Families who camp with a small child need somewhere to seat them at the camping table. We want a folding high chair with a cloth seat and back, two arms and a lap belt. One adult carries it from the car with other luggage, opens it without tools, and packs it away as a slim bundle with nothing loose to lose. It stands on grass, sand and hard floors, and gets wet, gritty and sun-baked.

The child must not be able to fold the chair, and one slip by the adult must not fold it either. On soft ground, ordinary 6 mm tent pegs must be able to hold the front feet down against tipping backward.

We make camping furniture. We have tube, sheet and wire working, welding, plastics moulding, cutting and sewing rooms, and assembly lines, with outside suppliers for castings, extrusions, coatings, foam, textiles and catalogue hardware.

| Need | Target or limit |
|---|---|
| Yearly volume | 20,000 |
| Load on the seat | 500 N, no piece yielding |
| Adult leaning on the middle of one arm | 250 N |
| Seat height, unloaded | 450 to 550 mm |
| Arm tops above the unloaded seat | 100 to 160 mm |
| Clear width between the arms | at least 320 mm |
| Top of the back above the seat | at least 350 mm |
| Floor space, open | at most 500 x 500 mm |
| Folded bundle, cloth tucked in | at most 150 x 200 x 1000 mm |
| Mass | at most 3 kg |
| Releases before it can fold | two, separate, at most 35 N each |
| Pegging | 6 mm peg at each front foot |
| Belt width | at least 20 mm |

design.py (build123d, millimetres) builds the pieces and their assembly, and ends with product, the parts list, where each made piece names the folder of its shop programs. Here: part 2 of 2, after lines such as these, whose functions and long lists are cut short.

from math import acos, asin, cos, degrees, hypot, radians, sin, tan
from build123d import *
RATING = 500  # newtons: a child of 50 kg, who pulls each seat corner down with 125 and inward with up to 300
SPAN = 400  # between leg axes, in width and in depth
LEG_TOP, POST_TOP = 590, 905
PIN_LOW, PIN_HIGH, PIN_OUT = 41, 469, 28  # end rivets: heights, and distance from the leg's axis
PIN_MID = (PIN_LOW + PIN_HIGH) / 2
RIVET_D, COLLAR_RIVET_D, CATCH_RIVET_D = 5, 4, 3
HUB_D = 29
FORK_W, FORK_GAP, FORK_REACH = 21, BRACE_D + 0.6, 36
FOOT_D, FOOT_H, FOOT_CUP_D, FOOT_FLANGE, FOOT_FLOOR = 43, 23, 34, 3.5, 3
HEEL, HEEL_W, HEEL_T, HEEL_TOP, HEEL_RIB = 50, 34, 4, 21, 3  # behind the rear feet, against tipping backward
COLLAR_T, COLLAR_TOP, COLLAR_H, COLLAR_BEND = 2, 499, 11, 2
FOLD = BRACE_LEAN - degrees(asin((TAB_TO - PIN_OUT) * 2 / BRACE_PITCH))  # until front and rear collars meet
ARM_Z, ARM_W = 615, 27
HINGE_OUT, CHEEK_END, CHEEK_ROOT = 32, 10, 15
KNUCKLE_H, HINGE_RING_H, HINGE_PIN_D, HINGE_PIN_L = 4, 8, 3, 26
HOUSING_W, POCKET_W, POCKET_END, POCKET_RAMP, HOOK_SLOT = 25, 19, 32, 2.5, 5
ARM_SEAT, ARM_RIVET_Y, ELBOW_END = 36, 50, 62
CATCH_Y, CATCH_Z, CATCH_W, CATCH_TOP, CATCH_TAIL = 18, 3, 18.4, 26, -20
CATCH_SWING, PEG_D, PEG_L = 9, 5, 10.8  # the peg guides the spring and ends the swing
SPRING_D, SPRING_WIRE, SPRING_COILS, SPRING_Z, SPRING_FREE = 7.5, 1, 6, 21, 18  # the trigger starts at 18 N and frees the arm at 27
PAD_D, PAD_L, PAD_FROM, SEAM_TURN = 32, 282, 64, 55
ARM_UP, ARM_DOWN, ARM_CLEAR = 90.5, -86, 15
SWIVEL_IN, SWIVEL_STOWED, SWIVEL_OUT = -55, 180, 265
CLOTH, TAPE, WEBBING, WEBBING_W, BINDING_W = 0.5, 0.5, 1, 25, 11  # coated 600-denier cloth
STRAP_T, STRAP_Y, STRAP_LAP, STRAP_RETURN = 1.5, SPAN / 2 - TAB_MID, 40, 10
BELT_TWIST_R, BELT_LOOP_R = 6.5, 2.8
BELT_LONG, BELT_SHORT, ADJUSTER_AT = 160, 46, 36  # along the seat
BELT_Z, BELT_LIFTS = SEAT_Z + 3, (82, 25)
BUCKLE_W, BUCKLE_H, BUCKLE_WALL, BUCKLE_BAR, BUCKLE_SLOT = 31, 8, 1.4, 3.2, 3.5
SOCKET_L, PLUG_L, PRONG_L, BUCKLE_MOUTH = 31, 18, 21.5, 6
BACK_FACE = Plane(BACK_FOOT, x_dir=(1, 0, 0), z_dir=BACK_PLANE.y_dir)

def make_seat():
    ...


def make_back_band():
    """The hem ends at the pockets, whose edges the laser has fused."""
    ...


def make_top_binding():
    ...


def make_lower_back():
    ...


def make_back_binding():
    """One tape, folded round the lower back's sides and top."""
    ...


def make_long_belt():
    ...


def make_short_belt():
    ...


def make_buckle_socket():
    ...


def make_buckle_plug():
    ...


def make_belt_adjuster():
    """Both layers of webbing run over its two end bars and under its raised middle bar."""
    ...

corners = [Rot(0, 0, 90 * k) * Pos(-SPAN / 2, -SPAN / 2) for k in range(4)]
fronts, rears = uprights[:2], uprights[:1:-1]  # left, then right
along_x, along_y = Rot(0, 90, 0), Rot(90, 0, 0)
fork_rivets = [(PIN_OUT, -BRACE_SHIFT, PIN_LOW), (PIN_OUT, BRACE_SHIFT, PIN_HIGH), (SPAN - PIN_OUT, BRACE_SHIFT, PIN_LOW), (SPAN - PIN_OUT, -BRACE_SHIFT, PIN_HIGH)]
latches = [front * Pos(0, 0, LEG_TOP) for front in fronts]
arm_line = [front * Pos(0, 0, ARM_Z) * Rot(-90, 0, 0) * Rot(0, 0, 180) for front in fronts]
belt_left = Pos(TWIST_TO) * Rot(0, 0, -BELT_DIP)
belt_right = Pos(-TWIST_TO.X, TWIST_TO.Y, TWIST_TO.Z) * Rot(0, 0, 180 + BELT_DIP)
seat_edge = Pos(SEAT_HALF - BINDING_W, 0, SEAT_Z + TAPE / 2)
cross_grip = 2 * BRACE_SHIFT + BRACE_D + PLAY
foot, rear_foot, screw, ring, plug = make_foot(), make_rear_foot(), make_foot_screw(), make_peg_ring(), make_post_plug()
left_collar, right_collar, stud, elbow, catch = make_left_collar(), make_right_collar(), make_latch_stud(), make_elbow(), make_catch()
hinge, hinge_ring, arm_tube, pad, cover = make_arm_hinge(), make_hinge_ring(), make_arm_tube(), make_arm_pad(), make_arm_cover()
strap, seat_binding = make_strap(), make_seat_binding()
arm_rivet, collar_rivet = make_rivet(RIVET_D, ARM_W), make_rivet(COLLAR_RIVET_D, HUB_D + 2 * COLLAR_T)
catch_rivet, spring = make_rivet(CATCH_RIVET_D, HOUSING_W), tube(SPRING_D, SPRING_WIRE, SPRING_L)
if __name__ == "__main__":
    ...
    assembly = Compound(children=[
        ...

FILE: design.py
        *[line * Pos(0, 0, PAD_FROM) * Rot(0, 0, side * SEAM_TURN) * cover for line, side in zip(arm_line, (-1, 1))],  # Arm cover
        *[front * Pos(0, y, ARM_Z) * Rot(0, turn, 0) * arm_rivet for y in (ARM_RIVET_Y, SPAN - HINGE_OUT) for front, turn in zip(fronts, (-90, 90))],  # Arm rivet
        *[latch * elbow for latch in latches],  # Elbow
        *[latch * catch for latch in latches],  # Catch
        *[latch * Pos(0, CATCH_Y, CATCH_Z) * Rot(0, turn, 0) * catch_rivet for latch, turn in zip(latches, (-90, 90))],  # Catch rivet
        *[latch * Pos(0, POCKET_END, SPRING_Z) * along_y * spring for latch in latches],  # Catch spring
        *[rear * Pos(0, 0, POST_TOP) * plug for rear in rears],  # Post plug
        make_seat(),  # Seat-1
        *[Rot(0, 0, turn) * seat_edge * seat_binding for turn in (180, 0)],  # Seat binding
        Pos(0, -STRAP_Y, 0) * strap,  # Front strap-1
        Pos(0, STRAP_Y, 0) * strap,  # Rear strap-1
        make_lower_back(),  # Lower back-1
        BACK_FACE.location * make_back_binding(),  # Back binding-1
        make_back_band(),  # Back band-1
        make_top_binding(),  # Top binding-1
        make_long_belt(),  # Long belt-1
        make_short_belt(),  # Short belt-1
        belt_left * Pos(ADJUSTER_AT, 0, -WEBBING / 2) * make_belt_adjuster(),  # Belt adjuster-1
        belt_left * Pos(BELT_LONG + PLUG_L - BUCKLE_BAR, 0, BELT_LOOP_R) * Rot(0, 0, 180) * make_buckle_plug(),  # Buckle plug-1
        belt_right * Pos(BELT_SHORT + SOCKET_L - BUCKLE_BAR, 0, BELT_LOOP_R) * make_buckle_socket(),  # Buckle socket-1
    ])

    def made(name, material, finish):
        return {name: {"folder": name.lower().replace(" ", "_"), "material": material, "finish": finish}}

    def roll(tape, finish):
        """Tape and webbing are woven to width; a hot knife cuts them off the roll and seals their ends."""
        return {"bought": f"{tape}, from the roll", "material": "fabric", "finish": finish}

    def rivet(d, grip):
        return {"bought": f"semi-tubular rivet {d} x {grip + 0.6 * d:.0f}, oval head, steel", "material": "zinc steel", "finish": "zinc steel", "set": True}

    grey, black = "#4a4b4f fabric", "black plastic"
    pieces = {
        **made("Front leg", "aluminium 6061-T6", "aluminium"),
        **made("Rear leg", "aluminium 6061-T6", "aluminium"),
        **made("Arm tube", "aluminium 6061-T6", "aluminium"),
        # The braces are cold-drawn E355 +C, which yields at 450
        **{f"{place} brace": {"folder": "brace", "material": "structural steel S355", "finish": "black paint"} for place in ("Outer", "Inner")},
        **{f"{place} side brace": {"folder": "side_brace", "material": "structural steel S355", "finish": "black paint"} for place in ("Outer", "Inner")},
        **made("Foot bracket", "PA6-GF30", black),
        **made("Left slider", "PA6-GF30", black),
        **made("Right slider", "PA6-GF30", black),
        **made("Guide sleeve", "PA6", black),
        **made("Guide bush", "PA6", black),
        **made("Foot", "PP", black),
        **made("Rear foot", "PP", black),
        **made("Peg ring", "spring steel", "zinc steel"),
        **made("Left collar", "structural steel S600MC", "zinc steel"),  # strip for cold forming, which yields at 600
        **made("Right collar", "structural steel S600MC", "zinc steel"),
        **made("Latch stud", "PA6-GF30", black),
        "Stud pin": {"folder": "stud_pin", "material": "aluminium 5052-H32", "finish": "aluminium", "set": True},
        **made("Elbow", "PA6-GF30", black),
        **made("Catch", "acetal (POM)", black),
        **made("Catch spring", "stainless steel 304", "stainless steel"),
        **made("Arm hinge", "PA6-GF30", black),
        **made("Hinge ring", "acetal (POM)", black),
        **made("Tail plug", "PP", black),
        **made("Arm pad", "foam", "black foam"),
        **made("Arm cover", "fabric", grey),
        **made("Seat", "fabric", grey),
        **made("Lower back", "fabric", grey),
        **made("Back band", "fabric", grey),
        **made("Top binding", "fabric", grey),
        "Seat binding": roll("woven polyester binding tape 24 mm", grey),
        "Back binding": roll("polyester bias binding tape 24 mm", grey),
        **{f"{place} strap": roll(f"polyester webbing {WEBBING_W} x {STRAP_T}, 481 long, for the {place.lower()}", "black fabric") for place in ("Front", "Rear")},
        "Long belt": roll(f"polyester webbing {WEBBING_W} x {WEBBING}, 495 long", "black fabric"),
        "Short belt": roll(f"polyester webbing {WEBBING_W} x {WEBBING}, 218 long", "black fabric"),
        "Fork rivet": rivet(RIVET_D, FORK_W),
        "Centre rivet": rivet(RIVET_D, cross_grip),
        "Arm rivet": rivet(RIVET_D, ARM_W),
        "Collar rivet": rivet(COLLAR_RIVET_D, HUB_D + 2 * COLLAR_T),
        "Catch rivet": rivet(CATCH_RIVET_D, HOUSING_W),
        "Spacer washer": {"bought": "NYLON M5"},
        "Foot screw": {"bought": "TAPPING 3.5x13"},
        "Hinge pin": {"bought": f"slotted spring pin ISO 8752 {HINGE_PIN_D} x {HINGE_PIN_L}, heavy duty, zinc plated", "material": "spring steel", "finish": "zinc steel"},
        "Post plug": {"bought": "tube end plug or cap, plug for tube dia. 20 x 1-2", "material": "polyethylene", "finish": black, "grams": 1.5},
        "Buckle socket": {"bought": "side-release buckle for a 25 mm lap belt, acetal", "material": "pom", "finish": black, "grams": 3.2},
        "Buckle plug": {"bought": "side-release buckle for a 25 mm lap belt, acetal", "material": "pom", "finish": black, "grams": 2.8},
        "Belt adjuster": {"bought": "three-bar strap slider 25 mm, acetal, black", "material": "pom", "finish": black, "grams": 2},
    }

    def copies(number, *names):
        return [f"{name}-{number}" for name in names]

    def point(place, *at):
        return (place * Pos(*at)).position

    sides = list(enumerate(("left", "right"), 1))
    collars = ["Left collar-1", "Right collar-1", "Left collar-2", "Right collar-2"]
    sliders = [collar.replace("collar", "slider") for collar in collars]
    leg_tubes = ["Front leg-1", "Front leg-2", "Rear leg-2", "Rear leg-1"]
    feet = ["Foot-1", "Foot-2", "Rear foot-2", "Rear foot-1"]
    linings = ["Guide sleeve-1", "Guide sleeve-2", "Guide bush-1", "Guide bush-2"]
    crosses = [copies(n, f"Outer {kind}", f"Inner {kind}") for n in (1, 2) for kind in ("brace", "side brace")]
    bodies, joints, loops, joins, springs, stops = {}, [], [], [], [], []
    for n in (1, 2, 3, 4):
        previous = (n - 2) % 4 + 1
        bodies[f"leg {n}"] = [leg_tubes[n - 1], feet[n - 1], *copies(n, "Foot bracket", "Foot screw"), f"Fork rivet-{4 * n - 3}", f"Fork rivet-{4 * previous - 1}"]
        bodies[f"slider {n}"] = [sliders[n - 1], linings[n - 1], collars[n - 1], f"Collar rivet-{n}", f"Fork rivet-{4 * n - 2}", f"Fork rivet-{4 * previous}"]
        bodies[f"outer {n}"] = [crosses[n - 1][0], *copies(n, "Centre rivet", "Spacer washer")]
        bodies[f"inner {n}"] = [crosses[n - 1][1]]
        joins.append([sliders[n - 1], linings[n - 1], "overmould"])
    for n in (1, 2, 3, 4):
        corner, following = corners[n - 1], n % 4 + 1
        low, high, next_low, next_high = [point(corner, at) for at in fork_rivets]
        axis = point(corner, 0, -1, 0) - corner.position
        joints += [
            {"name": f"slide {n}", "type": "slide", "on": f"leg {n}", "moves": f"slider {n}", "at": point(corner, 0, 0, PIN_HIGH), "axis": [0, 0, 1]},
            {"name": "fold" if n == 1 else f"brace {n}", "type": "hinge", "on": f"leg {n}", "moves": f"outer {n}", "at": low, "axis": axis},
            {"name": f"cross {n}", "type": "hinge", "on": f"outer {n}", "moves": f"inner {n}", "at": point(corner, SPAN / 2, 0, PIN_MID), "axis": axis},
        ]
        loops += [{"between": [f"inner {n}", f"slider {n}"], "at": high, "axis": axis}, {"between": [f"outer {n}", f"slider {following}"], "at": next_high, "axis": axis}]
        if n == 4:
            loops.append({"between": ["inner 4", "leg 1"], "at": next_low, "axis": axis})
        else:
            joints.append({"name": f"foot {following}", "type": "hinge", "on": f"inner {n}", "moves": f"leg {following}", "at": next_low, "axis": axis})
    stowed = {}

    for n, side in sides:
        latch, rear, post = latches[n - 1], rears[n - 1], f"leg {5 - n}"
        bodies[f"leg {n}"] += copies(n, "Peg ring", "Latch stud", "Stud pin")
        bodies[post] += copies(n, "Hinge ring", "Hinge pin", "Post plug")
        belt, lying = (("Long belt-1", belt_left), ("Short belt-1", belt_right))[n - 1]
        bodies[f"slider {n}"] += [f"Seat binding-{n}"]
        bodies[f"slider {5 - n}"] += [belt]  # it is sewn to the lower back, which follows this slider
        bodies[f"{side} hinge"] = [f"Arm hinge-{n}", f"Arm rivet-{n + 2}"]
        bodies[f"{side} arm"] = copies(n, "Arm tube", "Tail plug", "Arm pad", "Arm cover", "Elbow", "Arm rivet", "Catch rivet", "Catch spring")
        bodies[f"{side} catch"] = copies(n, "Catch")
        joints += [
            # Lifted off its stud, the arm swings freely round the post until it meets the cloth of the back, in front or behind
            {"name": f"{side} swivel", "type": "hinge", "on": post, "moves": f"{side} hinge", "at": point(rear, 0, 0, ARM_Z), "axis": [0, 0, 2 * n - 3],
             "range": [SWIVEL_IN, SWIVEL_OUT], "after": {f"{side} lift": ARM_CLEAR}, "holds_by": "hand"},
            # Over its stud the arm only rises from 0: the elbow's roof bears it and the catch keeps it down. Behind the post it has the whole range
            {"name": f"{side} lift", "type": "hinge", "on": f"{side} hinge", "moves": f"{side} arm", "at": point(rear, 0, -HINGE_OUT, ARM_Z), "axis": [-1, 0, 0],
             "range": [ARM_DOWN, ARM_UP], "after": {f"{side} release": CATCH_SWING, f"{side} swivel": SWIVEL_STOWED}, "holds_by": copies(n, "Elbow", "Latch stud")},
            {"name": f"{side} release", "type": "hinge", "on": f"{side} arm", "moves": f"{side} catch", "at": point(latch, 0, CATCH_Y, CATCH_Z), "axis": [-1, 0, 0],
             "range": [0, CATCH_SWING]},
            {"name": f"{side} belt", "type": "hinge", "on": f"slider {5 - n}", "moves": f"{side} buckle", "at": lying.position, "axis": point(lying, 0, -1, 0) - lying.position,
             "range": [0, max(BELT_LIFTS)], "flexes": belt, "holds_by": "hand"},
        ]
        stowed |= {f"{side} swivel": SWIVEL_STOWED, f"{side} lift": ARM_DOWN, f"{side} belt": BELT_LIFTS[n - 1]}
        stops.append({"joint": f"{side} lift", "at": ARM_DOWN, "between": copies(n, "Catch", "Rear leg")})
        springs.append({"copy": f"Catch spring-{n}", "from": [f"{side} arm", point(latch, 0, POCKET_END, SPRING_Z)], "to": [f"{side} catch", point(latch, 0, CATCH_Y, SPRING_Z)]})
        # Hinge pins and peg rings grip as springs, post plugs by their ribs, tail plugs by their oversize, pads and covers by the foam's squeeze
        joins += [[*copies(n, "Stud pin", "Front leg"), "stake"], [*copies(n, "Hinge pin", "Rear leg"), "press"], [*copies(n, "Post plug", "Rear leg"), "press"],
                  [*copies(n, "Peg ring", "Foot"), "press"], [*copies(n, "Arm pad", "Arm tube"), "press"], [*copies(n, "Arm cover", "Arm pad"), "press"], [*copies(n, "Tail plug", "Arm tube"), "press"],
                  [f"Seat binding-{n}", "Seat-1", "sew"], [belt, "Back binding-1", "sew"], [belt, "Lower back-1", "sew"], ["Top binding-1", f"Post plug-{n}", "rests"]]
    joints[1] |= {"range": [0, FOLD], "after": stowed}  # the seat, taut from strap to strap, ends the opening, and the latched arms lock it
    joins += [[panel, "Seat-1", "sew"] for panel in ("Front strap-1", "Rear strap-1", "Lower back-1")]
    joins += [["Back binding-1", "Lower back-1", "sew"], ["Back binding-1", "Back band-1", "sew"], ["Top binding-1", "Back band-1", "sew"], ["Buckle socket-1", "Short belt-1", "sew"]]
    joins += [[fitting, "Long belt-1", "sew"] for fitting in ("Buckle plug-1", "Belt adjuster-1")]
    bodies |= {"left buckle": ["Buckle plug-1", "Belt adjuster-1"], "right buckle": ["Buckle socket-1"]}

    # While the chair folds, slack cloth and webbing give way to whatever they meet, on either side
    drapes = [(["Seat-1"], [*leg_tubes[1:], *sliders[2:], *linings[2:], *collars[2:], *crosses[0], *crosses[2], "Arm tube-2"]),
              (["Seat-1"], ["Collar rivet-3", "Collar rivet-4", *[f"Fork rivet-{k}" for k in (8, 10, 12, 14)]]),
              (["Lower back-1", "Back binding-1"], ["Rear leg-2", "Outer brace-2", "Arm tube-2", "Tail plug-2", "Arm hinge-2", "Hinge ring-2", "Arm rivet-4"]),
              *[([f"Seat binding-{n}"], [*copies(n, "Arm hinge", "Hinge ring"), f"Arm rivet-{n + 2}"]) for n in (1, 2)],
              (["Front strap-1"], crosses[0]), (["Rear strap-1"], crosses[2]), (["Short belt-1"], ["Belt adjuster-1"])]

    def put(names, way=(0, 0, 1), travel=40):
        return {"put": names, "from": way, "travel": travel}

    def group(name, steps, way=(0, 0, 1), travel=40):
        return [{"group": name, "steps": steps}, put([f"@{name}"], way, travel)]

    def leg_steps(n, way):
        return group(f"leg {n}", [
            put([feet[n - 1]]), *[put([f"Peg ring-{n}"])] * (n < 3), put([f"Foot bracket-{n}"]), put([leg_tubes[n - 1]], travel=60),
            put([f"Foot screw-{n}"], -ways[n - 1]),
            *group(f"slider {n}", [put([linings[n - 1]]), put([sliders[n - 1]])], travel=460),
        ], way)

    def cross_steps(n, way):
        out, (outer_brace, inner_brace) = ways[n - 2], crosses[n - 1]
        return group(f"cross {n}", [put([inner_brace]), put([f"Spacer washer-{n}"], out), put([outer_brace], out), put([f"Centre rivet-{n}"], heads[n - 1])], way)

    def rivet_step(n):
        return put([f"Fork rivet-{4 * n - k}" for k in range(4)], heads[n - 1])

    ways = [point(corner, 1, 0, 0) - corner.position for corner in corners]
    heads, down, rearward = [ways[3], ways[0], ways[3], ways[2]], (0, 0, -1), ways[1]
    front_side, rear_side = [[*cross_steps(n, ways[n - 1]), *leg_steps(n, -ways[n - 1]), *leg_steps(n + 1, ways[n - 1]), rivet_step(n)] for n in (1, 3)]
    order = [*front_side, *cross_steps(2, rearward), *cross_steps(4, rearward), *group("rear side", rear_side, rearward), rivet_step(2), rivet_step(4)]
    for n, side in sides:
        order += [put([f"Latch stud-{n}"]), put([f"Stud pin-{n}"], (2 * n - 3, 0, 0)), put([f"Post plug-{n}"]),
                  {"group": f"{side} hinge", "steps": [put([f"Arm hinge-{n}"]), put([f"Hinge ring-{n}"], rearward)]}]
    # The cover is sewn complete on the bench, with the loose collars in its straps. Collars, hinges and pockets then go down the legs, one after the other
    order += [{"group": "cover", "steps": [
        put(collars), {"put": ["Front strap-1", "Rear strap-1"], "in_place": "threaded"},
        put(["Seat-1"]), put(["Seat binding-1"], (-1, 0, 0)), put(["Seat binding-2"], (1, 0, 0)), put(["Lower back-1"]),
        {"put": ["Back binding-1"], "in_place": "wound"}, put(["Back band-1"]), put(["Top binding-1"]),
        put(["Belt adjuster-1", "Buckle plug-1", "Buckle socket-1"]), {"put": ["Long belt-1", "Short belt-1"], "in_place": "threaded"},
    ]}, put(["@cover", "@left hinge", "@right hinge"], travel=440)]
    for n, side in sides:
        outward = (2 * n - 3, 0, 0)
        order += [put([f"Collar rivet-{n}", f"Collar rivet-{5 - n}", f"Hinge pin-{n}"], outward), {"group": f"{side} arm", "steps": [
            put([f"Elbow-{n}"]), *group(f"{side} catch", [put([f"Catch-{n}"]), put([f"Catch spring-{n}"], rearward)], down, 50), put([f"Catch rivet-{n}"], outward),
            put([f"Arm tube-{n}"], rearward), put([f"Arm rivet-{n}"], outward), put([f"Arm pad-{n}"], rearward, 330), put([f"Arm cover-{n}"], rearward, 330),
            put([f"Tail plug-{n}"], rearward),
        ]}, put([f"@{side} arm"], travel=60), put([f"Arm rivet-{n + 2}"], outward)]

    def both(**moves):
        return {f"{side} {joint}": value for _, side in sides for joint, value in moves.items()}

    product = {
        "name": "Folding camping high chair", "yearly": 20000, "pieces": pieces,
        "bodies": bodies, "joins": joins, "joints": joints, "loops": loops, "springs": springs, "order": order,
        "stops": stops + [{"joint": "fold", "at": FOLD, "between": ["Left collar-1", "Right collar-2"]}],
        "slings": [*[[cloth, "slider 1", "slider 2"] for cloth in ("Seat-1", "Front strap-1")], *[[cloth, "leg 4", "leg 3"] for cloth in ("Back band-1", "Top binding-1")],
                   *[[cloth, "slider 4", "slider 3"] for cloth in ("Rear strap-1", "Lower back-1", "Back binding-1")]],
        "bends": [[cloth, other] for cloths, others in drapes for cloth in cloths for other in others],
        "show": [{"move": both(release=CATCH_SWING), "seconds": 0.2}, {"move": both(lift=ARM_CLEAR), "seconds": 0.4},
                 {"move": both(lift=0), "seconds": 0.4}, {"move": both(release=0), "seconds": 0.2},
                 {"move": both(release=CATCH_SWING), "seconds": 0.3}, {"move": both(lift=ARM_CLEAR), "seconds": 0.4},
                 {"move": both(swivel=SWIVEL_STOWED, release=0), "seconds": 0.9}, {"move": stowed, "seconds": 0.7},
                 {"move": {"fold": FOLD}, "seconds": 1.7}, {"move": {"fold": 0}, "seconds": 1.3}],
        "carries": [{"on": ["Seat-1"], "newtons": RATING}],
        "spec": {"size": [SPAN + FOOT_D, SPAN + FOOT_D + HEEL, 910], "grams": 3310, "loads": [{"on": "Seat-1", "newtons": RATING}]},
    }
